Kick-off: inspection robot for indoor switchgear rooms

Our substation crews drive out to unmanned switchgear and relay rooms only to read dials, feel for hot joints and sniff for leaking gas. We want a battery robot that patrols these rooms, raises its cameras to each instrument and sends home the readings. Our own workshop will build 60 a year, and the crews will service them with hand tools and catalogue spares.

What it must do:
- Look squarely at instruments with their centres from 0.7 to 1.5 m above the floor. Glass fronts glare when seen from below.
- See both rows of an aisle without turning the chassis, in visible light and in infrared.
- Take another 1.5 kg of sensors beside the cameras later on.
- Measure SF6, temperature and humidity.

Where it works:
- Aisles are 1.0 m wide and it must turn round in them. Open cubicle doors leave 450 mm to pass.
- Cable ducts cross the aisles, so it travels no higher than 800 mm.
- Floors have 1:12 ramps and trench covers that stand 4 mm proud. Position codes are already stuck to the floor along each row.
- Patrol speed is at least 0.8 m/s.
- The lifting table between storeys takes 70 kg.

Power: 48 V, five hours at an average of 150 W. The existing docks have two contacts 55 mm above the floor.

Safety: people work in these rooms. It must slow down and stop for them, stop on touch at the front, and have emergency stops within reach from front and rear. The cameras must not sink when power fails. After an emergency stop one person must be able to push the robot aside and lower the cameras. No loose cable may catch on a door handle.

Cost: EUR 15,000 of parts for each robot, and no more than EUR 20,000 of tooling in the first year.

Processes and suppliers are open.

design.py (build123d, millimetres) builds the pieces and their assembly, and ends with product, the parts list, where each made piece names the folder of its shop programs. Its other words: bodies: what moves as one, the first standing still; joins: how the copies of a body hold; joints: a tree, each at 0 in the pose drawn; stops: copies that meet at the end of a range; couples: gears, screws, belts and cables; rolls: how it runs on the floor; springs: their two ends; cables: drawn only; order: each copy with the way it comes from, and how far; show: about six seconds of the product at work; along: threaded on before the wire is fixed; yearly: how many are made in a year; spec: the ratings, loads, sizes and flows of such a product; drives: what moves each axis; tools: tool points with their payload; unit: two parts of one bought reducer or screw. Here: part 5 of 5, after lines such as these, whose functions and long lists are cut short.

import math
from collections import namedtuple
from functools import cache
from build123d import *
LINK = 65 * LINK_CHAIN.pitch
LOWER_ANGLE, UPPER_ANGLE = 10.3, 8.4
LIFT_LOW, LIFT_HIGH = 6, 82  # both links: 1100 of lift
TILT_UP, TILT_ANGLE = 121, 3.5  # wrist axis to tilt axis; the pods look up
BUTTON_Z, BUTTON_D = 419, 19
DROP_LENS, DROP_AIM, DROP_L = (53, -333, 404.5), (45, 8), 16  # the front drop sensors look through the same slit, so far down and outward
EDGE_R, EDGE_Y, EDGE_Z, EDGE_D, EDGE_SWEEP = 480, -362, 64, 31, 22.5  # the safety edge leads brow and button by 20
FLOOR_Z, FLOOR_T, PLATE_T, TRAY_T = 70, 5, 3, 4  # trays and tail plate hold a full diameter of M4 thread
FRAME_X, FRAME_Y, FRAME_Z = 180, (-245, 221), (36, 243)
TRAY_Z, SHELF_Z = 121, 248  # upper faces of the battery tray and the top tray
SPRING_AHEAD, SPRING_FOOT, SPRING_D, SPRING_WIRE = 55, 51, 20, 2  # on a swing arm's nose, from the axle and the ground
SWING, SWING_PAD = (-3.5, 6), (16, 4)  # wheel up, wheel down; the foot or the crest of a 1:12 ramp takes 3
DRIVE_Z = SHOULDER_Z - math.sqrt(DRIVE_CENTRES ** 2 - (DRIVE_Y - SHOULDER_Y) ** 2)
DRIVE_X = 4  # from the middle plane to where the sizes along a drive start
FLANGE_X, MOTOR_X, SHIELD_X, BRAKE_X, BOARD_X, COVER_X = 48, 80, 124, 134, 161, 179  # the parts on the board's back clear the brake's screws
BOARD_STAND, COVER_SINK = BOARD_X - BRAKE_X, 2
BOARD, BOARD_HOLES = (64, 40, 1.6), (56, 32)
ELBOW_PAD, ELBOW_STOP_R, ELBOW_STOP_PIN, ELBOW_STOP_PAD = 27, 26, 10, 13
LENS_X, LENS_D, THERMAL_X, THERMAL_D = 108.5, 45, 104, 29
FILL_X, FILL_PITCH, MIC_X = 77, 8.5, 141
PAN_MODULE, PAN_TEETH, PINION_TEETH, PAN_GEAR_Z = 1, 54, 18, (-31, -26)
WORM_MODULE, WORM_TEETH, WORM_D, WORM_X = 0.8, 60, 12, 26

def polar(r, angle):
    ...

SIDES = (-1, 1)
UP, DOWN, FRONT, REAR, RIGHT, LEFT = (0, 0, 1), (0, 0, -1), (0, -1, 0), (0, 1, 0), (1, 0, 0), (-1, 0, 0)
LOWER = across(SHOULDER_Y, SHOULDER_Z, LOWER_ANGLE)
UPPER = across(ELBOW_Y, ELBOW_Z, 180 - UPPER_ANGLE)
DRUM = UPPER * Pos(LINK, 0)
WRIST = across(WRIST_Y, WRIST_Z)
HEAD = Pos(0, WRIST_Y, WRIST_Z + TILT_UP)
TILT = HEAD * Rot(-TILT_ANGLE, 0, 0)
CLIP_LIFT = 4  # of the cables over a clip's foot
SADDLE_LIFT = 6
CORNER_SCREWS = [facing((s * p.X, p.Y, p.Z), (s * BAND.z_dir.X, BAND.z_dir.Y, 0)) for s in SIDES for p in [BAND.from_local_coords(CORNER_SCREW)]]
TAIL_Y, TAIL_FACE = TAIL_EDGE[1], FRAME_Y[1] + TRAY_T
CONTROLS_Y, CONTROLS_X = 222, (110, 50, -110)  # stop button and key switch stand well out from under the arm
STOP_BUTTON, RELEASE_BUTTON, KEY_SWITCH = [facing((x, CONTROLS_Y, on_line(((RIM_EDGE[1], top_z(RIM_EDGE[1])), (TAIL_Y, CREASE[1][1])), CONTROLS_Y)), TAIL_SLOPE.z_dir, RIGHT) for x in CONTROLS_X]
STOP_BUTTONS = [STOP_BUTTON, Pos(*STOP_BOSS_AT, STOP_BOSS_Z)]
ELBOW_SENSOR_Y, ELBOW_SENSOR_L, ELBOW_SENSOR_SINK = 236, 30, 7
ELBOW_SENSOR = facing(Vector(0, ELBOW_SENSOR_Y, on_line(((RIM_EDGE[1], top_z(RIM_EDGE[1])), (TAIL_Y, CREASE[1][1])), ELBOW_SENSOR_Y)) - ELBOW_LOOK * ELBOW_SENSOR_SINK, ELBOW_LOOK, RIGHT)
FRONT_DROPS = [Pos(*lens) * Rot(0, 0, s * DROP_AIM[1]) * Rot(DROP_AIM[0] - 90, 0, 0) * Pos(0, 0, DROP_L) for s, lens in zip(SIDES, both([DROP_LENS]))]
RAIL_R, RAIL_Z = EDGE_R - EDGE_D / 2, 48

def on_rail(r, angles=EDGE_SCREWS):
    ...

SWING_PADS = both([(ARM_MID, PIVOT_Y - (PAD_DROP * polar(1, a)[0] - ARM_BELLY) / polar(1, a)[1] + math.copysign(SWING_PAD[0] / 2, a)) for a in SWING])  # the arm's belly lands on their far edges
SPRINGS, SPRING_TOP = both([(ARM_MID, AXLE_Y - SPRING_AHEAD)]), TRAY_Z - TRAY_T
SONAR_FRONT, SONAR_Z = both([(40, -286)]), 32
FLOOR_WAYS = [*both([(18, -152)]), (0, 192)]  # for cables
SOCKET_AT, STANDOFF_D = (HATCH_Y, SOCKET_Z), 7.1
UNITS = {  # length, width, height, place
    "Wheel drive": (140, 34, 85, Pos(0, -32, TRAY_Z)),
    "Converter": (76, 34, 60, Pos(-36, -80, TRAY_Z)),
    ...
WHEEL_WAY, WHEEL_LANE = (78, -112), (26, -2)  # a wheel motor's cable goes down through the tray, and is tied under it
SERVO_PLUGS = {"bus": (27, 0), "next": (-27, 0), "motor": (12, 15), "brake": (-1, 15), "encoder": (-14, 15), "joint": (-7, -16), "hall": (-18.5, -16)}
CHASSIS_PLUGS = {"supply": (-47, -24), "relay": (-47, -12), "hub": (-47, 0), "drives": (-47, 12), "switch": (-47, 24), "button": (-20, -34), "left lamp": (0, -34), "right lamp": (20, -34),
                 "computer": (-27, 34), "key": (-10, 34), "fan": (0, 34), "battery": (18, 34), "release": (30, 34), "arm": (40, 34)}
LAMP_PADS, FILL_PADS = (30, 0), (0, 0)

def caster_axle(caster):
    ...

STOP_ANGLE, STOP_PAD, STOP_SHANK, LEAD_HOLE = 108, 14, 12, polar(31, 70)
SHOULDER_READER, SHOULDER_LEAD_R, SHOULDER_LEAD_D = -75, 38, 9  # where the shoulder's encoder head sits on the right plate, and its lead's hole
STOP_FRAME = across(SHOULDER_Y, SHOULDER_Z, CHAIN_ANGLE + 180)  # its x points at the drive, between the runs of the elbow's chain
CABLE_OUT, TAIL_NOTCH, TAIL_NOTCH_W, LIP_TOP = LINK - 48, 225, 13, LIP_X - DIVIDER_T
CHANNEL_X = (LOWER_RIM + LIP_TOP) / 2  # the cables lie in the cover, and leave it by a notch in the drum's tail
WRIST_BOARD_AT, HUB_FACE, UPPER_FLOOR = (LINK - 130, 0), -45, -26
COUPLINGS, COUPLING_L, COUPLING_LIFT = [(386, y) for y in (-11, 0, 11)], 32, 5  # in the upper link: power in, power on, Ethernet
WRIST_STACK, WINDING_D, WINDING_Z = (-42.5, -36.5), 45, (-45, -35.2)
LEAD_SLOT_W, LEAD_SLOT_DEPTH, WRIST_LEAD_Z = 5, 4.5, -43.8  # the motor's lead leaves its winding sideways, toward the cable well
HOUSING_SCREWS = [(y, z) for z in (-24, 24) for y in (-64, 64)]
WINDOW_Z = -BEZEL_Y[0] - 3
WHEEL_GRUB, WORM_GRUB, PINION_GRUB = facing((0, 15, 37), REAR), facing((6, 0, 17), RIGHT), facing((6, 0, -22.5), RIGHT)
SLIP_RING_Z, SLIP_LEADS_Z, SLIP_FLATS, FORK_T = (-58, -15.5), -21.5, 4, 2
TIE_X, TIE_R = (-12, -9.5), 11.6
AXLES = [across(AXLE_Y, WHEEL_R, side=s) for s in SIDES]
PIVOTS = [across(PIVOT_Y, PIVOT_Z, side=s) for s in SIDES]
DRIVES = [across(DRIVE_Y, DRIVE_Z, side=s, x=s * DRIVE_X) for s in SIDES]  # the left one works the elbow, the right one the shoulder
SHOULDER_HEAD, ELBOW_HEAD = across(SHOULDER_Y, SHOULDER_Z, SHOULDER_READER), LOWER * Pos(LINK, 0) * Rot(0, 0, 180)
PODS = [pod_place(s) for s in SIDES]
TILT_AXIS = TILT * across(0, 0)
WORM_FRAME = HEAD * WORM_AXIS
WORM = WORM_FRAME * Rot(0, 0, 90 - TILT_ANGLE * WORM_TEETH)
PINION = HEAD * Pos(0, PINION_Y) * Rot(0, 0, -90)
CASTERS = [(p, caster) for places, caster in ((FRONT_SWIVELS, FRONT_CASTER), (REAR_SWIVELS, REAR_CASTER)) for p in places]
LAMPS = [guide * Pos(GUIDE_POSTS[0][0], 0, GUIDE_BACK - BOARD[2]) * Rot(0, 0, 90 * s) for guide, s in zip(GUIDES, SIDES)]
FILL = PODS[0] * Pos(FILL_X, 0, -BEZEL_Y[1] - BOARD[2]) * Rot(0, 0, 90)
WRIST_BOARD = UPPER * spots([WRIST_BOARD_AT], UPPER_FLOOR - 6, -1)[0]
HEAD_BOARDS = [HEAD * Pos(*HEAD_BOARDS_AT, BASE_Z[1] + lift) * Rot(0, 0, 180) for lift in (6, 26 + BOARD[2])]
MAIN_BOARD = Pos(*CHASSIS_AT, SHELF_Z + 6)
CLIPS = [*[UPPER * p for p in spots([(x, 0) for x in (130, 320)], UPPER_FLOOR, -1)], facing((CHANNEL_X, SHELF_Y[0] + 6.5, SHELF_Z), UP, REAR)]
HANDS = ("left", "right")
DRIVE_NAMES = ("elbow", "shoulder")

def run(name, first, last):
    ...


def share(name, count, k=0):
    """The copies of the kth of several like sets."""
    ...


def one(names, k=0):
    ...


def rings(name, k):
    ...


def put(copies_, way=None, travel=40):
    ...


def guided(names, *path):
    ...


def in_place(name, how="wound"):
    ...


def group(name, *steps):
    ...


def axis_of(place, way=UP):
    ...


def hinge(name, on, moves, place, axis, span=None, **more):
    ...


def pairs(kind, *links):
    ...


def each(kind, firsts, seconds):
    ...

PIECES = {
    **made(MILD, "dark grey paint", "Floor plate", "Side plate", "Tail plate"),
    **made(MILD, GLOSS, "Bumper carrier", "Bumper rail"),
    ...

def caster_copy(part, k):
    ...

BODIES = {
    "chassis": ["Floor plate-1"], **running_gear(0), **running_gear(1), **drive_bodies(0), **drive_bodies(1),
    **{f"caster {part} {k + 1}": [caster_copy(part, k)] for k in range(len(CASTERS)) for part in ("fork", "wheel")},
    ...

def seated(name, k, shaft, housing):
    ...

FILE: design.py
def side_joins(k):
    n, hand = k + 1, HANDS[k]
    return [
        *pairs("weld", ([f"Side plate-{n}"], one("Floor plate, Tail plate")), ([f"Caster tower-{n}"], ["Floor plate-1"])),
        *pairs("press", (share("Panel standoff", 2, k), [f"Side plate-{n}"]), (share("Pivot bush", 2, k), [f"Pivot block-{n}"]), (share("Cheek dowel", 2, k), [f"Cheek {hand}-1"])),
        *each("press", one("Pivot pin, Tyre, Pedestal dowel, Tilt seal", k), [f"Swing arm-{n}", f"Rim-{n}", f"Pedestal {hand}-1", f"Cheek {hand}-1"]),
        *each("snap", one("Sled grommet, Tray grommet", k), [f"Sled-{n}", "Battery tray-1"]),
        *[join for b in (2 * k, 2 * k + 1) for join in seated("Wheel", b, f"Axle-{n}", f"Swing arm-{n}")],
        *seated("Rotor", 2 * k, f"Rotor shaft-{n}", f"Motor housing-{n}"), seated("Rotor", 2 * k + 1, f"Rotor shaft-{n}", None)[0],
        *seated("Tube", k, f"Encoder tube-{n}", f"Rotor shaft-{n}"), *seated("Pedestal", k, "Shoulder shaft-1", f"Pedestal {hand}-1"),
        [f"Pod side-{n}", f"Sled-{n}", "glue"], *seated("Cover", k, ("Shoulder shaft-1", "Elbow shaft-1")[k], "Lower cover-1"),
        *seated("Pan", k, "Neck-1", "Head base-1"), [f"Tilt bearing outer-{n}", f"Cheek {hand}-1", "press"], [f"Tilt bearing inner-{n}", "Tilt shaft-1", "glue"],
        *each("glue", one("Stator, Rotor, Rotor encoder ring, Encoder tube, Output encoder ring", k), one("Motor housing, Rotor shaft, Rotor shaft, Output shaft, Encoder tube", k)),
        [f"Louvre-{n}", f"Side panel {hand}-1", "glue"], *pairs("glue", ([f"Edge rear {hand}-1", f"Light guide-{n}"], [f"Edge front {hand}-1"]))]


JOINS = [
    ["Tail plate-1", "Floor plate-1", "weld"], ["Bumper rail-1", "Bumper carrier-1", "weld"], *side_joins(0), *side_joins(1),
    *each("press", one("Stop stud, Stop pad, Elbow stop pin, Elbow stop pad"), one("Shoulder sprocket, Stop stud, Lower cover, Elbow stop pin")), *pairs("press", (share("Cheek dowel", 2, 2), ["Cheek right-1"])),
    *pairs("press", (share("Stop block dowel", 2), ["Pedestal left-1"])), *pairs("glue", (share("Cable saddle", 2), ["Battery tray-1"])),
    *seated("Link", 0, "Shoulder shaft-1", "Shoulder sprocket-1"), *seated("Elbow", 0, "Elbow shaft-1", "Lower link-1"),
    ["Wrist bearing inner-1", "Wrist shaft-1", "press"], ["Wrist bearing outer-1", "Wrist housing-1", "glue"],  # retaining compound
    *each("glue", one("Shoulder encoder ring, Shoulder encoder head, Elbow encoder ring, Elbow encoder head"), one("Shoulder sprocket, Pedestal right, Elbow shaft, Lower link")),
    *each("glue", one("Divider, Link grommet, Slip ring"), one("Lower cover, Lower link, Pan gear")), ["Cable tie-1", "Tilt shaft-1", "tie"], ["Elbow grommet-1", "Lower link-1", "snap"],
    *pairs("glue", (share("Swing pad", len(SWING_PADS)), ["Floor plate-1"]), (share("Power coupling", 2) + one("Data coupling"), ["Upper link-1"])),
    *each("glue", one("Wrist stator, Wrist tube, Wrist encoder head, Pan encoder ring, Tilt encoder ring, Thermal window"), one("Wrist housing, Wrist reducer output, Wrist brake, Pan gear, Tilt shaft, Thermal bezel")),
    *each("snap", share("Circlip 20", 4), share("Axle", 2) + 2 * ["Elbow shaft-1"]),
    *pairs("snap", (share("Floor grommet", len(FLOOR_WAYS)), ["Floor plate-1"])),
    *each("glue", share("Cable clip", len(CLIPS)), 2 * ["Upper link-1"] + ["Top tray-1"]),
    ["Block plug-1", "Wrist block-1", "glue"],  # thread locker
    *pairs("glue", (one("Wrist rotor, Wrist brake disc, Wrist encoder ring, Wrist wave generator"), ["Wrist shaft-1"]), (one("Camera window, Microphone") + share("Fill lens", 3), ["Camera bezel-1"]), (share("Hatch magnet", 4), ["Hatch-1"])),
    *[[f"Housing insert-{k + 1}", "Head top-1" if z > 0 else "Head bottom-1", "press"] for k, (_, z) in enumerate(2 * HOUSING_SCREWS)],  # melted in with a hot tip
    *pairs("press", (share("Brow insert", 4), ["Brow-1"])),  # melted in with a hot tip
    *pairs("magnet", (share("Hatch magnet", 4), ["Side plate-1"]))]


# ---------------------------------------------------------------- order of assembly
def outward(k):
    return (LEFT, RIGHT)[k]


def inward(k):
    return (RIGHT, LEFT)[k]


def two_keys(name, k, way):
    return [put([key], Vector(way) * s, 20) for key, s in zip(share(name, 2, k), (1, -1))]


def wheel_steps(k):
    out, back, hand = outward(k), inward(k), HANDS[k]
    return [
        group(f"{hand} pivot", put(one("Pivot block", k)), put([f"Pivot bush-{2 * k + 1}"], back), put([f"Pivot bush-{2 * k + 2}"], out)),
        group(f"{hand} wheel", put(one("Rim", k)), put(one("Tyre", k), out, 60)),
        group(f"{hand} swing arm", put(one("Swing arm", k)), put(rings("Wheel", 2 * k), out), put(rings("Wheel", 2 * k + 1), out), put(one("Pivot pin", k), back, 70),
              put(one("Bearing retainer", k), out, 50), put(one("Axle", k), out, 120), put(one("Circlip 20", k), back, 60), put(one("Axle key", k), REAR, 20),
              put(one("Wheel gearmotor, Wheel gearmotor output", k), back, 80), put(share("Gearbox screw", 4, k), out, 50), put(f"@{hand} pivot", out, 60), put(one("Pivot circlip", k), out),
              put(f"@{hand} wheel", out, 60), put(share("Wheel screw", 4, k), out), put(one("Caster shelf", k), DOWN), put(share("Shelf screw", 2, k), DOWN), put(one("Spring guide", k), UP)),
        put(share("Swing pad", 2, k), UP), put(f"@{hand} swing arm", UP, 260), put(share("Pivot screw", 2, k), DOWN), put(one("Wheel spring", k), UP, 80)]


def drive_steps(k):
    out, back, name = outward(k), inward(k), DRIVE_NAMES[k]
    return [
        group(f"{name} rotor", put(one("Rotor shaft", k)), put(one("Rotor", k), back, 60), put(rings("Tube", k), out)),
        group(f"{name} output", put(one("Output shaft", k)), put(one("Encoder tube", k), out)),
        group(f"{name} drive", put(one("Motor housing", k)), put(rings("Rotor", 2 * k), out, 60), put(one("Stator", k), out), put(f"@{name} rotor", out, 70), put(rings("Rotor", 2 * k + 1), out),
              put(one("Wave washer", k), out), put(one("End shield", k), out), put(share("Shield screw", 4, k), out), put(one("Reducer ring, Reducer output, Wave generator", k), back),
              put(share("Wave screw", 4, k), back), put(one("Brake, Brake disc", k), out), put(one("Rotor encoder ring", k), out), put(f"@{name} output", back, 120),
              put(share("Output screw", 8, k), back), put(one("Output encoder ring", k), out), put(one("Encoder head", k), out), put(share("Brake screw", 3, k), out),
              put(share(f"Spacer {BOARD_STAND}", 4, k), out)),
        group(f"{HANDS[k]} cheek plate", put(f"Pedestal {HANDS[k]}"), put(rings("Pedestal", k), back), put(one("Pedestal dowel", k), DOWN), put(f"@{name} drive", out, 60),
              put(share("Reducer screw", 8, k), out, 100), *[guided(key, (0, away, 0), (-40 * SIDES[k], 0, 0)) for key, away in zip(share("Drive key", 2, k), (5, -5))],
              *[put(one(part, k), back) for part in ("Drive sprocket", "End washer", "End screw")])]


LOWER_UP, UPPER_ALONG = axis_of(LOWER, REAR), axis_of(UPPER, RIGHT)
LOOK, POD_UP = axis_of(TILT, FRONT), axis_of(TILT)
PEDESTAL_STEPS = [
    *drive_steps(0), *drive_steps(1),
    group("shoulder shaft", put("Shoulder shaft"), *two_keys("Link key", 0, REAR), put("Link sprocket", RIGHT, 80), put("Long spacer", RIGHT, 60)),
    group("elbow shaft", put("Elbow shaft"), *two_keys("Link key", 1, UPPER_ALONG), put(["Link sprocket-2"], RIGHT, 60)),
    group("lower cover", put("Lower cover"), put(rings("Cover", 0), RIGHT), put(rings("Cover", 1), RIGHT), put("Elbow stop pin", LEFT), put("Elbow stop pad", LEFT), put("Divider", RIGHT)),
    group("shoulder sprocket", put("Shoulder sprocket"), put(rings("Link", 0), LEFT), put("Stop stud", RIGHT), put("Stop pad", RIGHT), put("Shoulder encoder ring", RIGHT)),
    group("lower link", put("Lower link"), put("Link grommet", LEFT), put("Elbow grommet", RIGHT), put(rings("Elbow", 0), LEFT, 50), put("@shoulder sprocket", RIGHT, 50), put(share("Sprocket screw", 5), RIGHT),
          put("@shoulder shaft", LEFT, 90), put("@elbow shaft", LEFT, 60), put(["Circlip 20-4"], RIGHT), put("Elbow encoder ring", RIGHT), put("Elbow encoder head", RIGHT), in_place("Link chain-1"),
          put("@lower cover", LEFT, 60), put(share("Lower cover screw", 4), -Vector(LOWER_UP)), put(share("Lower cover screw", 4, 1), LOWER_UP), put("Window lid", RIGHT), put(share("Window screw", 2), RIGHT),
          put(share("Short spacer", 2), LEFT, 50), put(["Long spacer-2"], RIGHT, 50),
          *two_keys("Drive key", 2, REAR), put("Stop sprocket", LEFT), put("Cable cap", RIGHT), put(share("Lid screw", 4), RIGHT)),
    group("pedestal", put("@right cheek plate"), put("Shoulder encoder head", LEFT), put(share("Tie bar", 2), LEFT), put(share("Tie screw", 2, 1), RIGHT), put("@lower link", LEFT, 80),
          put("@left cheek plate", LEFT, 80), put(share("Tie screw", 2), LEFT), put("Stop block", axis_of(STOP_FRAME, REAR), 70), put(share("Stop block dowel", 2), LEFT), put(share("Stop block screw", 2), LEFT),
          in_place("Shoulder chain-1"), in_place("Elbow drive chain-1")),
    put("@pedestal", UP, 250), put(share("Pedestal screw", 6), DOWN),
    *[put(names, outward(k), 70) for k in (0, 1) for names in (one("Servo board", k), one("Drive cover", k), share("Drive cover screw", 4, k))]]

WRIST_STEPS = [
    *two_keys("Elbow key", 0, UPPER_ALONG), put("Upper link", LEFT, 60), put(["Circlip 20-3"], LEFT), put(share("Cable clip", 2) + share("Power coupling", 2) + one("Data coupling"), LEFT),
    put(share("Spacer 6", 4), LEFT), put(["Servo board-3"], LEFT), put(share("Board screw", 4), LEFT),
    group("wrist rotor", put("Wrist shaft"), put("Wrist rotor", LEFT)),
    group("wrist drive", put("Wrist housing"), put(rings("Wrist", 0), LEFT), put("Wrist stator", LEFT), put("@wrist rotor", LEFT, 50), put("Wrist brake, Wrist brake disc", LEFT),
          put(share("Wrist brake screw", 4), LEFT), put("Wrist encoder ring", LEFT), put("Wrist encoder head", LEFT),
          put("Wrist reducer ring, Wrist reducer output, Wrist wave generator", RIGHT), put("Wrist tube", RIGHT, 70)),
    put("@wrist drive", RIGHT, 60), put(share("Wrist screw", 6), RIGHT), put("Well lid", RIGHT), put(share("Well screw", 2), LEFT, 50), put("Wrist block", RIGHT), put(share("Block screw", 4), RIGHT)]

HEAD_STEPS = [
    group("pan motor", put("Motor bridge"), put("Pan gearmotor, Pan gearmotor shaft", UP), put("Slip ring fork", DOWN), put(share("Pan motor screw", 2), DOWN), put("Pinion", DOWN), put("Hub set screw", axis_of(PINION * PINION_GRUB))),
    group("left cheek", put("Cheek left"), put(rings("Tilt", 0), RIGHT), put(["Tilt seal-1"], LEFT)),
    group("right cheek", put("Cheek right"), put(rings("Tilt", 1), LEFT), put(["Tilt seal-2"], RIGHT)),
    group("tilt shaft", put("Tilt shaft"), put("Worm wheel", RIGHT, 60), put("Wheel set screw", axis_of(TILT_AXIS * WHEEL_GRUB)), put("Tilt encoder ring", LEFT), in_place("Cable tie-1", "tied")),
    group("worm", put("Tilt motor, Tilt motor shaft"), put("Worm", FRONT), put(["Hub set screw-2"], axis_of(WORM * WORM_GRUB))),
    group("worm drive", put("Worm housing"), put("@worm", REAR, 70), put(share("Tilt motor screw", 4), FRONT, 60), put(rings("Worm", 0), FRONT), put("Worm washer", FRONT), put("Worm screw", FRONT),
          put("Worm cap", FRONT), put(share("Worm cap screw", 2), FRONT)),
    *[group(f"{hand} sled", put(one("Sled", k)), put(one("Pod side", k), inward(k))) for k, hand in enumerate(HANDS)],
    group("head bottom", put("Head bottom"), put(run("Housing insert", 1, 2), LEFT), put(run("Housing insert", 5, 6), RIGHT)),
    group("head top", put("Head top"), put(run("Housing insert", 3, 4), LEFT), put(run("Housing insert", 7, 8), RIGHT)),
    group("camera bezel", put("Camera bezel"), put("Camera window, Microphone", -Vector(LOOK)), put(share("Fill lens", 3), LOOK), put("Fill board", -Vector(LOOK)), put(run("Lid screw", 9, 10), -Vector(LOOK))),
    group("thermal bezel", put("Thermal bezel"), put("Thermal window", -Vector(LOOK))),
    group("tilt unit", put("@tilt shaft"), put("@left cheek", LEFT), put(["Encoder reader-2"], UP), put(share("Reader screw", 2, 1), RIGHT, 130), put("@right cheek", RIGHT)),
    group("head", put("Head base"), put(rings("Pan", 1), DOWN), put(rings("Pan", 0), DOWN), put("Neck", DOWN), put("Pan gear", UP), put(share("Gear screw", 4), UP), put("Slip ring, Slip ring rotor", UP), put("Pan encoder ring", UP),
          put("Encoder reader", UP), put(share("Reader screw", 2), UP), put("@pan motor", UP), put(share("Bridge screw", 2), UP),
          put(share("Spacer 6", 4, 1), UP), put(["Servo board-4"], UP), put(share("Spacer 20", 4), UP), put(["Servo board-5"], UP), put(share("Board screw", 4, 1), UP),
          put("@tilt unit", UP, 100), *[put(share(name, 2, k), outward(k)) for k in (0, 1) for name in ("Cheek dowel", "Cheek screw")],
          put("@worm drive", UP), put(share("Cheek dowel", 2, 2), RIGHT), put(share("Cheek screw", 2, 2), RIGHT),
          put("@head bottom", DOWN, 100), put("@head top", UP, 70), *[put(share("Housing screw", 4, k), outward(k)) for k in (0, 1)],
          *[step for k in (0, 1) for step in (put(f"@{HANDS[k]} sled", outward(k)), put(one("Sled grommet", k), outward(k), 70), put(share("Sled screw", 4, k), outward(k), 70))],
          put("@camera bezel", LOOK), put("@thermal bezel", LOOK), put(share("Bezel screw", 4), -Vector(LOOK), 150), put("Zoom camera, Thermal core", -Vector(LOOK), 160),
          put(run("Pod screw", 1, 2), -Vector(POD_UP)), put(run("Pod screw", 5, 6), POD_UP), put(share("Pod shell", 2), -Vector(LOOK), 170),
          put(run("Pod screw", 3, 4) + run("Pod screw", 7, 8), -Vector(LOOK))),
    put("@head", UP), put("Neck screw", FRONT), put("Neck set screw", REAR), put("Block plug", FRONT), put("Block lid", RIGHT), put(share("Lid screw", 4, 1), RIGHT),
    put("Upper cover", LEFT), put(run("Cap screw", 25, 32), LEFT), put(share("Joint cap", 2), LEFT), put(share("Cap screw", 24), LEFT)]


def cover_steps(k):
    out, hand, behind = outward(k), HANDS[k], axis_of(LAMPS[k], DOWN)
    return [
        guided(f"Chain guard {hand}-1", (0, 0, 80), (200 * SIDES[k], 0, 0)), put(run("Tapping screw", 7 + 2 * k, 8 + 2 * k), UP),
        group(f"{hand} panel", put(f"Side panel {hand}"), put(one("Louvre", k), inward(k))), put(f"@{hand} panel", out), put(share("Panel screw", 2, k), out),
        group(f"{hand} edge", put(f"Edge front {hand}"), put(f"Edge rear {hand}", (-SIDES[k], 0, -1), 60), put(one("Light guide", k), behind, 20), put(one("Lamp board", k), behind, 20), put(share("Lamp screw", 2, k), behind, 20)),
        put(f"@{hand} edge", out, 120), put(share("Band screw", 3, k), out), put([f"Tapping screw-{11 + k}"], axis_of(CORNER_SCREWS[k]))]


UNDER_LINK = (0, 0, FRAME_Z[1] - TRAY_Z + 5), (400, 0, 0)
ORDER = [
    put("Floor plate"), put(["Side plate-1"], LEFT), put(["Side plate-2"], RIGHT), put("Tail plate", REAR), put(share("Caster tower", 2), UP), *[put(share("Panel standoff", 2, k), outward(k)) for k in (0, 1)],
    put(share("Floor grommet", len(FLOOR_WAYS)), UP),
    group("bumper", put("Bumper carrier"), put("Bumper rail", DOWN), put("Safety edge", FRONT), *[put(one("Edge screw", k), axis_of(p)) for k, p in enumerate(on_rail(RAIL_R))]),
    put("@bumper", UP, 60), put(share("Carrier screw", 4), UP), put("Code reader", UP), put(run("Sensor screw", 1, 2), UP),
    put(share("Sonar bracket", 2), DOWN), put(share("Bracket screw", 4), DOWN), put(share("Ultrasonic sensor", 2), FRONT, 70), put(share("Sensor nut", 2), REAR, 20),
    put("Sensor hub", UP, 200), put(run("Unit screw", 23, 24), UP, 200), put(share("Drop sensor", 2, 1), DOWN), put(share("Drop screw", 4, 1), DOWN),
    put("Air sensor", DOWN), put(run("Unit screw", 21, 22), DOWN),
    put("Charging contacts", REAR), put(run("Tail unit screw", 5, 6), REAR),
    put(share("Ultrasonic sensor", 2, 1), REAR), put(share("Sensor nut", 2, 1), FRONT), put("Charging socket", LEFT), put("Socket nut", RIGHT),
    *wheel_steps(0), *wheel_steps(1), *[put([caster_copy(part, k) for part in ("plate", "fork", "wheel")], DOWN, 110) for k in range(len(CASTERS))], put(share("Caster screw", 16), DOWN, 100),
    group("battery tray", put("Battery tray"), put(share("Spring guide", 2, 1) + share("Cable saddle", 2), DOWN), put(share("Tray grommet", 2) + share("Battery stud", 2), UP)),
    put("@battery tray", UP, 200), *[put(share("Tray screw", 2, k), outward(k)) for k in (0, 1)], put(share("Tray shim", 4), UP), *PEDESTAL_STEPS, put(share("Brace screw", 2), REAR),
    *[guided(name, *UNDER_LINK) for name in one("Wheel drive, Converter, Safety relay, Shunt regulator") + share("Contactor", 2)], guided(share("Unit screw", 12), *UNDER_LINK),
    guided("Isolator-1", (0, -40, 0), (0, 0, 200)), put(run("Sensor screw", 3, 4), REAR),
    group("top tray", put("Top tray"), put("Computer, Network switch, Fuse holder, Fuse block", UP), put(run("Unit screw", 13, 20), UP, 50), put(share("Spacer 6", 4, 2), UP), put("Chassis board", UP),
          put(share("Board screw", 4, 2), UP), put(["Cable clip-3"], UP)),
    guided("@top tray", (0, 0, 25), (0, 400, 0)), *[put(share("Tray screw", 2, 2 + k), outward(k)) for k in (0, 1)], put(share("Tray shim", 4, 1), UP),
    *WRIST_STEPS, *HEAD_STEPS,
    group("deck", put("Deck"), put(["Stop button-2"], UP), put(["Stop nut-2"], DOWN)), guided("@deck", (0, 0, 4), (0, 480, 0)), put(share("Cover screw", 2), UP),
    group("brow", put("Brow"), put("Front button", FRONT), guided("Button nut-1", (0, 14, 0), (0, 0, 40)),
          *[step for k, p in enumerate(FRONT_DROPS) for step in (put(share("Brow insert", 2, k), axis_of(p, DOWN)), put(one("Drop sensor", k), axis_of(p, REAR)), put(share("Drop screw", 2, k), axis_of(p, DOWN)))]),
    group("nose", put("Nose"), put("Front pod", UP), put(share("Tapping screw", 4), DOWN), put("@brow", FRONT, 80), *[put(share("Brow screw", 2, k), outward(k)) for k in (0, 1)],
          put("Laser scanner", REAR, 60), put(share("Scanner screw", 2), UP), put("Nose stay", DOWN, 30), *[put(one("Stay screw", k), outward(k)) for k in (0, 1)]),
    put("@nose", FRONT, 200), put(run("Tapping screw", 5, 6), DOWN), *[put(one("Spine screw", k), outward(k), 50) for k in (0, 1)], *cover_steps(0), *cover_steps(1),
    group("hatch", put("Hatch"), put(share("Hatch magnet", 4), RIGHT)), put("@hatch", LEFT),
    put("Battery", REAR, 260), put(share("Battery screw", 2), UP, 130),
    group("battery door", put("Battery door"), put("Fan, Speaker", REAR), put(share("Tail unit screw", 4), REAR)), put("@battery door", REAR), put(share("Door screw", 4), REAR),
    group("tail", put("Tail cover"), put("Stop button, Release button, Key switch", axis_of(STOP_BUTTON)), put(["Stop nut-1", *run("Button nut", 2, 3)], axis_of(STOP_BUTTON, DOWN)),
          put("Elbow sensor", axis_of(ELBOW_SENSOR)), put(["Sensor nut-5"], axis_of(ELBOW_SENSOR, DOWN))),
    put("@tail", REAR, 130), put(run("Cover screw", 3, 6), REAR)]


# ---------------------------------------------------------------- cables
def leg(body, place, *points):
    return [(body, (place * Pos(*p)).position) for p in points]


def fixed(*points):
    return leg("chassis", Pos(), *points)


def cable(d, *legs, finish="black rubber"):
    """Straight runs between the corners, and bends of over three diameters' radius at them."""
    bodies, points = zip(*[corner for part in legs for corner in part])
    ways = [(b - a).normalized() for a, b in zip(points, points[1:])]
    through, radius = [(bodies[0], points[0], ways[0])], 3.1 * d
    for body, p, come, go in zip(bodies[1:], points[1:], ways, ways[1:]):
        half = math.radians(come.get_angle(go)) / 2
        if half < 0.01:
            through.append((body, p, go))
            continue
        run_in, crown = radius * math.tan(half), p + (go - come).normalized() * radius * (1 / math.cos(half) - 1)
        through += [(body, p - come * run_in, come), *[(body, crown, (come + go).normalized())] * (half > 0.4), (body, p + go * run_in, go)]
    return {"d": d, "finish": finish, "through": [[body, tuple(p), tuple(way)] for body, p, way in [*through, (bodies[-1], points[-1], ways[-1])]]}


def terminal(name, x, row, rise):
    """From a boxed unit's terminal straight up to the height rise."""
    _, width, height, place = UNITS[name]
    foot = (place * Pos(x, row * (width / 2 - 5), height - 1)).position
    return fixed(tuple(foot), (foot.X, foot.Y, rise))


def plug(name, rise):
    foot = (MAIN_BOARD * Pos(*CHASSIS_PLUGS[name], PLUG_Z)).position
    return fixed(tuple(foot), (foot.X, foot.Y, rise))


def servo_plug(body, board, name, *onward):
    return leg(body, board, (*SERVO_PLUGS[name], PLUG_Z), *[(*p, PLUG_Z)[:3] for p in onward])


def beside(path, by):
    """The corners of a path that runs so far to the left of another."""
    ways = [(Vector(b) - Vector(a)).normalized() for a, b in zip(path, path[1:])]
    lefts = [Vector(-w.Y, w.X) for w in (ways[0], *ways, ways[-1])]
    return [tuple(Vector(p) + (a + b) * (by / (1 + a.dot(b))))[:2] for p, a, b in zip(path, lefts, lefts[1:])]


def along_the_cover(y):
    """Over the tie bar, in at the drum's tail, round the bearing and behind the divider to the elbow; y is its place beside the other cables."""
    path = [polar(60, TAIL_NOTCH), polar(29, TAIL_NOTCH), (3, -30.5), (42, -8), (80, 0), (CABLE_OUT, 0)]
    return fixed((CHANNEL_X + y, -175, 296), (CHANNEL_X + y, -245, 292)) + leg("lower link", LOWER, *[(*p, CHANNEL_X) for p in beside(path, y)])


def up_the_arm(y, coupling):
    """From the top tray to its coupling in the upper link."""
    tied, over, low = SHELF_Z + CLIP_LIFT, ELBOW_PAD + 13.5, UPPER_FLOOR - CLIP_LIFT
    return (fixed((CHANNEL_X + y, -98, tied), (CHANNEL_X + y, -136, tied)) + along_the_cover(y) + leg("lower link", LOWER, (CABLE_OUT, y, over), (LINK, y, over))
            + leg("upper link", UPPER, (0, -y, -53), (35, -y, -53), (100, -y, low), (330, -y, low)) + from_coupling(coupling, -1, 16)[::-1])


def from_coupling(k, way, reach):
    """Toward the wrist (way 1) or the elbow."""
    x, y = COUPLINGS[k]
    return leg("upper link", UPPER, *[(x + way * (COUPLING_L / 2 + dx), y, UPPER_FLOOR - COUPLING_LIFT) for dx in (0, reach)])


def behind_the_brow(x):
    """From over the tie bar up in front of the shoulder's drum, and past the scanner's blind side."""
    return fixed((x, -170, 262), (x, -300, 262), (x, -300, 350), (x - 28, -306, 378))


def through_the_wrist(y):
    return (leg("upper link", DRUM, (-85, y, -50), (-62, y, -52), (-45, y, -55), (-20, y, -55), (0, y, -62.5))
            + leg("wrist block", WRIST, (-y, 0, 26), (-y, 26, 0), (-y, TILT_UP + SLIP_RING_Z[0], 0)))


def drive_leads(k):
    drive, board, x = DRIVES[k], DRIVES[k] * Pos(0, 0, BOARD_X), SERVO_PLUGS["encoder"][0]
    phases, thermistor = [(LEAD_HOLE[0] + dx, LEAD_HOLE[1]) for dx in (0.5, -1.6)]  # side by side through the end shield
    return [cable(3, servo_plug("chassis", board, "motor", phases), leg("chassis", drive, (*phases, 122))),
            cable(1, servo_plug("chassis", board, "encoder", (x + 6, 20, 13), (*thermistor, 13)), leg("chassis", drive, (*thermistor, 122))),
            cable(1.5, servo_plug("chassis", board, "brake", (-1, 34)), leg("chassis", drive, (-1, 34, 146.5), (-1, 28, 146.5))),
            cable(1.4, servo_plug("chassis", board, "encoder", (x, 32)), leg("chassis", drive, (x, 32, 155.7), (x, 24.2, 155.7)))]


def joint_plug(k):
    """In through the drive cover's notch, to the plug of the joint's own encoder."""
    return servo_plug("chassis", DRIVES[k] * Pos(0, 0, BOARD_X), "joint", (5, -10.5), (60, -10.5))[::-1]


def from_fuse_block(x, lane, z):
    """Down behind the top tray, to run forward beside the battery."""
    return terminal("Fuse block", x, 1, 288) + fixed((lane, 180, 288), (lane, 180, z))


def wheel_cable(k):
    """Through the tray, tied under it, and in an open loop into the motor's rear end; 200 of free length take the 12 that this end swings."""
    s, (way_x, way_y), (lane, tie) = SIDES[k], WHEEL_WAY, WHEEL_LANE
    tied = TRAY_Z - TRAY_T - SADDLE_LIFT
    return cable(6, fixed((s * 56.6, -40, 206), (s * 56.6, -40, 232), (s * way_x, way_y, 232), (s * way_x, way_y, 98), (s * lane, -104, 103), (s * lane, -70, tied), (s * lane, tie + 15, tied), (s * lane, 162, 101)),
                 leg(f"{HANDS[k]} swing arm", Pos(), (s * 66, 162, 97), (s * 66, 132, 97)), finish=ORANGE)


def from_hub(x, z):
    """Forward from the sensor hub, then straight up or down to z."""
    return fixed((x, -120, 86), (x, -152, 86), (x, -152, z))


def side_cables(k):
    s = SIDES[k]
    return [
        wheel_cable(k), *drive_leads(k),
        cable(3, from_hub(s * 18, 43), fixed((s * 40, -180, 43), (s * 40, -245, SONAR_Z), (s * 40, -272, SONAR_Z))),
        cable(2.4, from_hub(s * 30, 245), behind_the_brow(s * 8)[:3], fixed((s * 23 - 1, -309.5, 370 + 10 * s)), leg("chassis", FRONT_DROPS[k], (0, 24, -DROP_L / 2), (0, 6, -DROP_L / 2))),
        cable(3, fixed((s * 27, -90, 92), (s * 27, 170, 92), (s * 80, 185, 97), (s * 80, 209, 97))),
        cable(3, fixed((s * 27, -90, 84), (s * 27, 150, 84), (s * 4, 188, 84), (s * 4, 188, 58), (s * 25, 196, 58), (s * 42, 196, 58))),
        cable(3, plug(f"{HANDS[k]} lamp", 279), fixed(*[(92, -118, 279), (-150, -118, 262)] * (s < 0), (s * 150, -150, 260), (s * 150, -254, 250)), leg("chassis", LAMPS[k], (*LAMP_PADS, -24), (*LAMP_PADS, 0)))]


PLUG_Z, RED, ORANGE, YELLOW, DATA = BOARD[2] + 9, "red rubber", "orange rubber", "yellow rubber", "blue rubber"  # leads leave at the top of a mated plug
BUS_X = DRIVE_X + BOARD_X + PLUG_Z
# Supply rails
#   48 V, 30 A fuse: battery, fuse holder, isolator; to the contactors and the converter. The dock contacts and the socket go to the pack's fused charge port, which is dead until a charger answers.
#   48 V switched, 30 A: two contactors in series, then the shunt regulator, which starts the rail softly and burns what the drives give back once the contactors are open.
#     It feeds the wheel drive (2 x 15 A peak) and the fuse block, both in 4 mm2. A 3 A fuse each feeds the shoulder and the elbow board (2 A; 6 A peak in a phase, on two pins; JST XH bears 3 A a pin).
#     The 2 A fuse feeds one cable of four cores to the wrist board, and on through the slip ring to the pan and tilt boards.
#   24 V, 8 A: converter to the chassis board; from its plugs to computer, network switch, safety relay, sensor hub, the pack's CAN port, fan, lamps and buttons.
#   48 V over Ethernet, 0.3 A: network switch, up the arm and through the slip ring to the zoom camera, and on to the thermal core.
# Drivers and inputs
#   Wheel motors with their brakes and encoders: the wheel drive, one orange hybrid cable each.
#   Shoulder, elbow and wrist motors, brakes and encoders: a servo board each, three leads; shoulder and elbow have a fourth, to an encoder on the joint itself, so the chains' stretch is measured.
#     Each winding's thermistor has a thin pair beside the motor's lead, to pins 6 and 2 of the motor encoder's plug.
#     Each of a board's two encoder plugs has a port of its own. No two plugs of a servo board are alike: the encoders' are JST GH of six and five pins, the Hall sensors' is JST SH.
#   Pan and tilt: a servo board each, with a motor, a Hall and an encoder lead.
#   CAN, 250 kbit/s, from crystals: it goes from the chassis board to the fuse block, and on in the supply cables. The chassis board ends it, and the tilt board, whose jumper is closed.
#   Battery: its counter reports charge, current and temperature on CAN. The robot goes home at 15%, parks out of the aisle at 10%, and sees by the current that the dock charges.
#   Scanner, code reader, air sensor, five ultrasonic and four drop sensors: the sensor hub, a cable each. Speaker: the computer. Fill board and microphone: the zoom camera.
#     The front drop sensors see the floor 520 ahead of the castors; from 1.1 m/s the robot stops in 300. The rear ones lead by 49, and from 0.2 m/s it stops in 30.
#   Protective stop: the hub's stop output goes to the wheel drive's safe stop input. The wheels brake, the supply stays on, and they go on by themselves once the field is clear;
#     the fields follow the direction asked for, so the robot can back away.
#     What the elbow's sensor sees also halts shoulder and elbow: the hub reports it to their boards on CAN.
#   Emergency stop: the two stop buttons and the safety edge go to the safety relay. It feeds both contactors' coils, reads their mirror contacts back, and holds the wheel drive's torque-off input;
#     without the switched rail the motors are dead and the brakes close. One contact of the front button resets the relay; the other, and its lamp, go to the chassis board.
#   Release button: only while the relay has dropped, and only while it is held, it puts 24 V on the wheels' brakes. The arm's stay closed.
#   Key switch: on the same terms it feeds the shoulder and elbow boards 24 V, through a fifth core of their supply cables. Each shorts its motor's windings, and only then opens its brake:
#     the arm sinks at under 10 degrees a second, and stands when the key is let go.
# The arm's leads end in round plugs that pass the elbow shaft, the wrist tube and the tilt shaft, the thicker one first; the couplings lie under the upper cover.
CABLES = [
    cable(5, fixed((12, 194, 240), (12, 194, 290)), terminal("Fuse holder", 12, 1, 290)[::-1], finish=RED),
    cable(5, terminal("Fuse holder", -12, 1, 290), fixed((-60, 182, 290), (-135, 190, 284), (-150, 200, 240), (-150, 200, 210)), finish=RED),
    cable(5, fixed((-150, 187, 200), (-150, -10, 200)), terminal("Contactor", 10, 1, 200)[::-1], finish=RED),
    cable(5, terminal("Contactor", -14, 1, 205), fixed((-90, -100, 205), (10, -100, 205)), terminal("Second contactor", -14, -1, 205)[::-1], finish=RED),
    cable(5, terminal("Second contactor", 10, -1, 200), terminal("Shunt regulator", -14, 1, 200)[::-1], finish=RED),
    cable(5, fixed((100, 192, 240), (100, 192, 258), (140, 192, 258), (140, 192, 200), (140, -10, 200)), terminal("Shunt regulator", 10, -1, 200)[::-1]),
    cable(5, terminal("Shunt regulator", -6, 1, 194), fixed((70, -44, 194)), finish=RED),
    cable(5, terminal("Shunt regulator", 2, 1, 194), fixed((70, -36, 194))),
    cable(4, terminal("Contactor", 2, -1, 200), terminal("Converter", -30, 1, 200)[::-1], finish=RED),
    cable(4, fixed((-26, -49, 194)), terminal("Converter", 10, 1, 194)[::-1]),
    cable(4, fixed((0, TAIL_FACE, 55), (0, 197, 55), (0, 197, 90), (0, 217, 110), (0, 217, 150), (0, 200, 150))),
    cable(4, fixed((-165, *SOCKET_AT), (-140, *SOCKET_AT), (-140, 217, 100), (-115, 217, 125), (-115, 217, 155), (-115, 200, 155))),
    cable(5, from_fuse_block(-4, 138, 226), fixed((138, -20, 226)), terminal("Shunt regulator", -6, -1, 226)[::-1]),
    cable(5, from_fuse_block(4, 144, 226), fixed((144, -30, 226)), terminal("Shunt regulator", -14, -1, 226)[::-1], finish=RED),
    cable(5, from_fuse_block(12, 150, 226), fixed((150, 20, 226), (BUS_X, -60, DRIVE_Z)), servo_plug("chassis", DRIVES[1] * Pos(0, 0, BOARD_X), "bus"), finish=ORANGE),
    cable(5, from_fuse_block(-12, 132, 235), fixed((132, -22, 235), (-160, -22, 235), (-BUS_X, -80, DRIVE_Z)), servo_plug("chassis", DRIVES[0] * Pos(0, 0, BOARD_X), "bus"), finish=ORANGE),
    *side_cables(0), *side_cables(1),

    cable(4, terminal("Converter", 18, 1, 284), plug("supply", 284)[::-1]),
    cable(3, plug("relay", 276), fixed((22, -64, 276), (22, -64, 222)), terminal("Safety relay", 22, 1, 222)[::-1]),
    cable(3, terminal("Safety relay", -34, 1, 218), terminal("Contactor", -14, -1, 218)[::-1]),
    cable(3, terminal("Safety relay", 38, 1, 218), terminal("Second contactor", 2, -1, 218)[::-1]),
    cable(3, terminal("Safety relay", 6, 1, 218), fixed((9.4, -40, 218), (9.4, -40, 206)), finish=YELLOW),
    cable(3, terminal("Safety relay", 38, -1, 226), fixed((160, -130, 234), (160, 209.6, 234), (150, 209.6, 262), (CONTROLS_X[0] + 11, 209.6, 262)), finish=YELLOW),
    cable(3, terminal("Safety relay", 30, -1, 234), fixed((109, -136, 234), (109, -136, 260)), leg("chassis", STOP_BUTTONS[1], (0, 0, -40), (0, 0, -26)), finish=YELLOW),
    cable(3, terminal("Safety relay", -10, -1, 212), fixed((-12, -152, 212), (-12, -152, 53), (-30, -178, 53), (-30, -250, 53), (0, -290, EDGE_Z), (0, EDGE_Y + EDGE_D / 2, EDGE_Z)), finish=YELLOW),
    cable(3, from_hub(6, 228), fixed((-9.4, -40, 228), (-9.4, -40, 206)), finish=YELLOW),
    cable(2.4, terminal("Safety relay", -18, -1, 226), behind_the_brow(-4), fixed((-32, -309, 402), (-32, -331.5, BUTTON_Z - 1.5), (0, -331.5, BUTTON_Z - 1.5), (0, -339.5, BUTTON_Z - 1.5)), finish=YELLOW),
    cable(2.4, plug("button", 282), fixed((72, -130, 282), (0, -134, 282)), behind_the_brow(0), fixed((-28, -309, 402), (-28, -331.5, BUTTON_Z + 1), (0, -331.5, BUTTON_Z + 1), (0, -339.5, BUTTON_Z + 1))),
    cable(2.4, from_hub(12, 245), behind_the_brow(4), fixed((-28, -305, 412), (-19, -305, 412))),
    cable(3, plug("release", 284), fixed((90, 20, 284), (78.5, 130, 272), (78.5, 214.5, 268.5), (59.5, 214.5, 268.5))),
    cable(3, plug("key", 290), fixed((83, 130, 281), (83, 172, 281), (83, 200, 263), (-70, 200, 263), (-85, 211, 264), (CONTROLS_X[2] + BUTTON_D / 2, 211, 264))),
    cable(3, plug("arm", 296), fixed((132, 120, 296)), terminal("Fuse block", 12, -1, 296)[::-1]),
    cable(3, plug("hub", 276), fixed((0, -52, 276), (0, -52, 236)), from_hub(0, 236)[::-1]),
    cable(3, fixed((0, -90, 88), (0, -62, 88))),
    cable(3, plug("drives", 276), fixed((18.9, -40, 276), (18.9, -40, 206))),
    cable(3, plug("switch", 290), terminal("Network switch", 38, 1, 290)[::-1]),
    cable(3, plug("computer", 276), fixed((65, 15, 276))),
    cable(4, fixed((-65, -13, 262), (-65, 15, 262)), finish=DATA),
    cable(3, from_hub(24, 57), fixed((12, -170, 57), (12, -185, 57))),
    cable(3, leg("chassis", ELBOW_SENSOR, (0, 0, -ELBOW_SENSOR_L), (0, 0, -ELBOW_SENSOR_L - 12)), fixed((-138, 192, 245), (-138, 150, 226), (-138, -130, 226), (-24, -130, 226)), from_hub(-24, 226)[::-1]),
    cable(3, plug("battery", 290), fixed((110, 110, 288), (72, 135, 288), (72, 190, 288), (72, 190, 240))),
    cable(3, plug("fan", 276), fixed((78.5, 100, 264), (78.5, 178, 262), (-55, 186, 252), (-55, 236, 252), (-55, 236, 215))),
    cable(3, fixed((42, 125, 253), (42, 236, 253), (42, 236, 215))),

    cable(1.4, leg("chassis", SHOULDER_HEAD, (31, 0, 44.5), (SHOULDER_LEAD_R, 0, 44.5), (SHOULDER_LEAD_R, 0, 70)), fixed((70, -240, 268), (150, -140, 240)), joint_plug(1)),
    cable(1.4, leg("lower link", LOWER, (LINK - 22, 4, ELBOW_PAD + 2), (CABLE_OUT, 4, ELBOW_PAD + 2)), along_the_cover(4)[::-1], fixed((-11, -150, 275), (-140, -140, 240)), joint_plug(0)),
    cable(3, terminal("Fuse block", -12, -1, 302), fixed((90, 120, 302), (CHANNEL_X + 1.6, 100, 302), (CHANNEL_X + 1.6, -30, 302)), up_the_arm(1.6, 0), finish=ORANGE),
    cable(3, terminal("Network switch", 38, -1, 296), fixed((CHANNEL_X - 1.6, -72, 296)), up_the_arm(-1.6, 2), finish=DATA),
    cable(3, from_coupling(0, 1, 14), servo_plug("upper link", WRIST_BOARD, "next", (-42, 0))[::-1], finish=ORANGE),
    cable(3, servo_plug("upper link", WRIST_BOARD, "bus", (0, 7, 18.5)), leg("upper link", UPPER, (359, 0, -50.5)), from_coupling(1, -1, 11)[::-1], finish=ORANGE),
    cable(3, from_coupling(1, 1, 10), leg("upper link", UPPER, (450, -1.6, -50)), through_the_wrist(-1.6), finish=ORANGE),
    cable(3, from_coupling(2, 1, 14), leg("upper link", UPPER, (455, 1.6, -50)), through_the_wrist(1.6), finish=DATA),
    cable(2.4, servo_plug("upper link", WRIST_BOARD, "motor"), leg("upper link", DRUM, (-105, -10, -42), (-72, -5, -42), (-45, 0, WRIST_LEAD_Z), (-WINDING_D / 2, 0, WRIST_LEAD_Z))),
    cable(1, servo_plug("upper link", WRIST_BOARD, "encoder", (-1, 18, 13)), leg("upper link", DRUM, (-105, -13, -45), (-72, -7, -42), (-45, -1.8, WRIST_LEAD_Z), (-WINDING_D / 2, -1.8, WRIST_LEAD_Z))),
    cable(1.5, servo_plug("upper link", WRIST_BOARD, "brake", (-1, 15, 16)), leg("upper link", DRUM, (-72, -5.5, -48), (-29.5, -5.5, -48))),
    cable(1.4, servo_plug("upper link", WRIST_BOARD, "encoder", (-14, 15, 21)), leg("upper link", DRUM, (-110, 6, -53), (-25, 6, -53.3), (-16, 14, -53.3), (-8, 14, -53.3))),

    cable(3, leg("head", HEAD, (1.7, 3.6, SLIP_LEADS_Z), (12, 29, SLIP_LEADS_Z), (41, 32, -16)), servo_plug("head", HEAD_BOARDS[0], "next", (-41, 0))[::-1], finish=ORANGE),
    # three quarters of a loose turn round the tilt shaft winds and unwinds like a clock spring
    cable(3, leg("head", HEAD, (-1.7, 3.6, SLIP_LEADS_Z), (-1.7, 19, SLIP_LEADS_Z), (0, 19, 19)),
          leg("pods", TILT, (0, -TIE_R, 19), (0, -TIE_R, 0), (-15, -TIE_R, 0), (-37, 0, -1.7), (-76, 0, -1.7), (-76, 58, -1.7), (-100, 58, -1.7), (-100, 38, -1.7)), finish=DATA),
    cable(2.4, servo_plug("head", HEAD_BOARDS[0], "bus", (40, 0)), servo_plug("head", HEAD_BOARDS[1], "bus", (40, 0))[::-1], finish=ORANGE),
    cable(2.4, servo_plug("head", HEAD_BOARDS[0], "motor", (12, 30)), leg("head", HEAD, (-8, 27, 30), (-8, -25.1, 30))),
    cable(1.4, servo_plug("head", HEAD_BOARDS[0], "hall", (-15, -5, 16), (-7, 28, 16)), leg("head", HEAD, (7, 29, 36), (6, -23.9, 36))),
    cable(1.4, servo_plug("head", HEAD_BOARDS[0], "encoder", (-14, 23)), leg("head", HEAD, (0, 33, -27), (-37, 30, -27), (-37, 9, -27))),
    cable(2.4, servo_plug("head", HEAD_BOARDS[1], "motor", (12, 24)), leg("head", HEAD, (-12, 33, 30), (-12, 60, 30), (12, 60, 30))),
    cable(1.4, servo_plug("head", HEAD_BOARDS[1], "hall", (-5, -16)), leg("head", HEAD, (5, 73, 30), (12, 73, 30))),
    cable(1.4, servo_plug("head", HEAD_BOARDS[1], "encoder", (-14, 24)), leg("head", HEAD, (-40, 26, 10), (-40, 24, 33), (-40, 9, 33))),
    cable(2.4, leg("pods", TILT, (-106, 38, 1.7), (-106, 64, 1.7), (-76, 64, 1.7), (-76, 0, 1.7), (76, 0, 1.7), (76, 32, 1.7), (THERMAL_X, 32, 1.7), (THERMAL_X, 12, 1.7)), finish=DATA),
    cable(1.5, leg("pods", FILL, (*FILL_PADS, 0)), leg("pods", PODS[0], (FILL_X, 0, 40), (LENS_X - 24, 0, 40))),
    *[cable(1, leg("pods", PODS[0], (MIC_X, y, WINDOW_Z - 5), (MIC_X, y, 40), (LENS_X + 24, y, 40)), finish=colour) for y, colour in ((-1.5, RED), (1.5, "black rubber"))]]

FOLD = LOWER_ANGLE + UPPER_ANGLE
RISE = 50
product = {
    "name": "Indoor switchgear inspection robot",
    "yearly": 60,
    "pieces": PIECES, "bodies": BODIES, "joins": JOINS,
    "joints": [
        hinge("shoulder", "chassis", "lower link", LOWER, RIGHT, [LIFT_LOW - LOWER_ANGLE, LIFT_HIGH - LOWER_ANGLE]),
        hinge("elbow", "lower link", "upper link", UPPER, LEFT, [2 * LIFT_LOW - FOLD, 2 * LIFT_HIGH - FOLD], after={"shoulder": LIFT_HIGH - LOWER_ANGLE}),  # the stop block lets it open fully only on a raised lower link
        hinge("wrist", "upper link", "wrist block", WRIST, RIGHT, [-UPPER_ANGLE, LIFT_HIGH - UPPER_ANGLE]),
        hinge("pan", "wrist block", "head", HEAD, UP),
        hinge("tilt", "head", "pods", HEAD, LEFT, [-45 - TILT_ANGLE, 90 - TILT_ANGLE]),
        hinge("shoulder shaft", "lower link", "shoulder shaft", LOWER, LEFT),
        *[hinge(f"{name} {part}", "chassis", f"{name} {part}", DRIVES[k], outward(k)) for k, name in enumerate(DRIVE_NAMES) for part in ("output", "rotor")],
        hinge("wrist rotor", "upper link", "wrist rotor", WRIST, RIGHT), hinge("pinion", "head", "pinion", PINION, UP), hinge("worm", "head", "worm", WORM_FRAME, REAR),
        *[hinge(f"{hand} swing", "chassis", f"{hand} swing arm", PIVOTS[k], RIGHT, list(SWING), holds_by="load") for k, hand in enumerate(HANDS)],
        *[hinge(f"{hand} wheel", f"{hand} swing arm", f"{hand} wheel", AXLES[k], RIGHT) for k, hand in enumerate(HANDS)],
        *[hinge(f"caster swivel {k + 1}", on, f"caster fork {k + 1}", CASTERS[k][0], UP) for k, on in enumerate(("chassis", "chassis", "left swing arm", "right swing arm"))],
        *[hinge(f"caster wheel {k + 1}", f"caster fork {k + 1}", f"caster wheel {k + 1}", p * caster_axle(caster), RIGHT) for k, (p, caster) in enumerate(CASTERS)]],
    "springs": [{"copy": f"Wheel spring-{k + 1}", "from": [f"{hand} swing arm", (*SPRINGS[k], SPRING_FOOT)], "to": ["chassis", (*SPRINGS[k], SPRING_TOP)]} for k, hand in enumerate(HANDS)],
    "couples": [
        {"follows": "shoulder output", "drive": "shoulder", "between": ["Drive sprocket-2", "Shoulder sprocket-1"], "belt": "Shoulder chain-1"},
        {"follows": "shoulder shaft", "drive": "elbow", "between": ["Link sprocket-1", "Link sprocket-2"], "belt": "Link chain-1"},
        {"follows": "elbow output", "drive": "shoulder shaft", "between": ["Drive sprocket-1", "Stop sprocket-1"], "belt": "Elbow drive chain-1"},  # this drive stands on the chassis and turns by elbow less shoulder
        *[{"follows": f"{name} rotor", "drive": f"{name} output", "ratio": -100, "between": one("Wave generator, Reducer output", k), "unit": True} for k, name in enumerate(DRIVE_NAMES)],
        {"follows": "wrist rotor", "drive": "wrist", "ratio": -100, "between": one("Wrist wave generator, Wrist reducer output"), "unit": True},
        {"follows": "pinion", "drive": "pan", "ratio": PAN_TEETH / PINION_TEETH, "between": one("Pinion, Pan gear")},
        {"follows": "worm", "drive": "tilt", "ratio": -WORM_TEETH, "between": one("Worm, Worm wheel")}],
    # the shoulder's stud and the elbow's pin meet the ends of their slots only STOP_MARGIN beyond the range; wrist and tilt end by their encoders
    # elbow less shoulder, the upper link's angle to the floor, is kept from UPPER_LOW to LIFT_HIGH; the stop sprocket's sector meets its block STOP_MARGIN beyond
    # with the upper link below level, the controller's model of the body keeps drum and head clear of the front pod
    "stops": [{"joint": f"{hand} swing", "at": at, "between": [f"Swing arm-{k + 1}", pad]} for k, hand in enumerate(HANDS) for at, pad in zip(SWING, share("Swing pad", 2, k))],
    "drives": [
        # with something in the warning field the wheels creep at 100 mm/s, and so stop within the safety edge's lead; in reverse they go 200 mm/s at most
        *[{"joint": f"{hand} wheel", "by": one("Wheel gearmotor, Wheel gearmotor output", k), "rated": 11, "peak": 30, "speed": 840, "brake": True} for k, hand in enumerate(HANDS)],
        # the servo boards limit the current of shoulder and elbow to what the chains and keys bear
        {"joint": "shoulder", "by": one("Stator, Rotor", 1), "rated": 150, "peak": 200, "speed": 10, "brake": True},
        {"joint": "elbow", "by": one("Stator, Rotor"), "rated": 70, "peak": 85, "speed": 20, "brake": True, "with": "shoulder"},
        {"joint": "wrist", "by": one("Wrist stator, Wrist rotor"), "rated": 10, "peak": 28, "speed": 10, "brake": True},
        {"joint": "pan", "by": one("Pan gearmotor, Pan gearmotor shaft"), "rated": 3, "peak": 6, "speed": 60},
        {"joint": "tilt", "by": one("Tilt motor, Tilt motor shaft"), "rated": 2, "peak": 4, "speed": 40}],
    "tools": [{"on": "Head base-1", "at": tuple(HEAD.position), "payload_kg": 2}],
    "rolls": {"along": FRONT, "wheels": [[f"{hand} wheel", f"Tyre-{k + 1}"] for k, hand in enumerate(HANDS)] + [[f"caster wheel {k + 1}", caster_copy("wheel", k)] for k in range(len(CASTERS))]},
    "cables": CABLES, "order": ORDER,
    "show": [
        {"move": {"roll": 400}, "seconds": 1.2},
        {"move": {"shoulder": RISE, "elbow": 2 * RISE, "wrist": RISE}, "seconds": 1.6},
        {"move": {"pan": 90, "tilt": -25}, "seconds": 0.9},
        {"light": True, "move": {"tilt": 35}, "seconds": 0.7},
        {"move": {"pan": -60, "tilt": 0}, "seconds": 1},
        {"move": {"shoulder": 0, "elbow": 0, "wrist": 0, "pan": 0}, "seconds": 1.4}],
    "spec": {"grams": 60000, "volts": 48, "watts": 150, "run_hours": 5}}
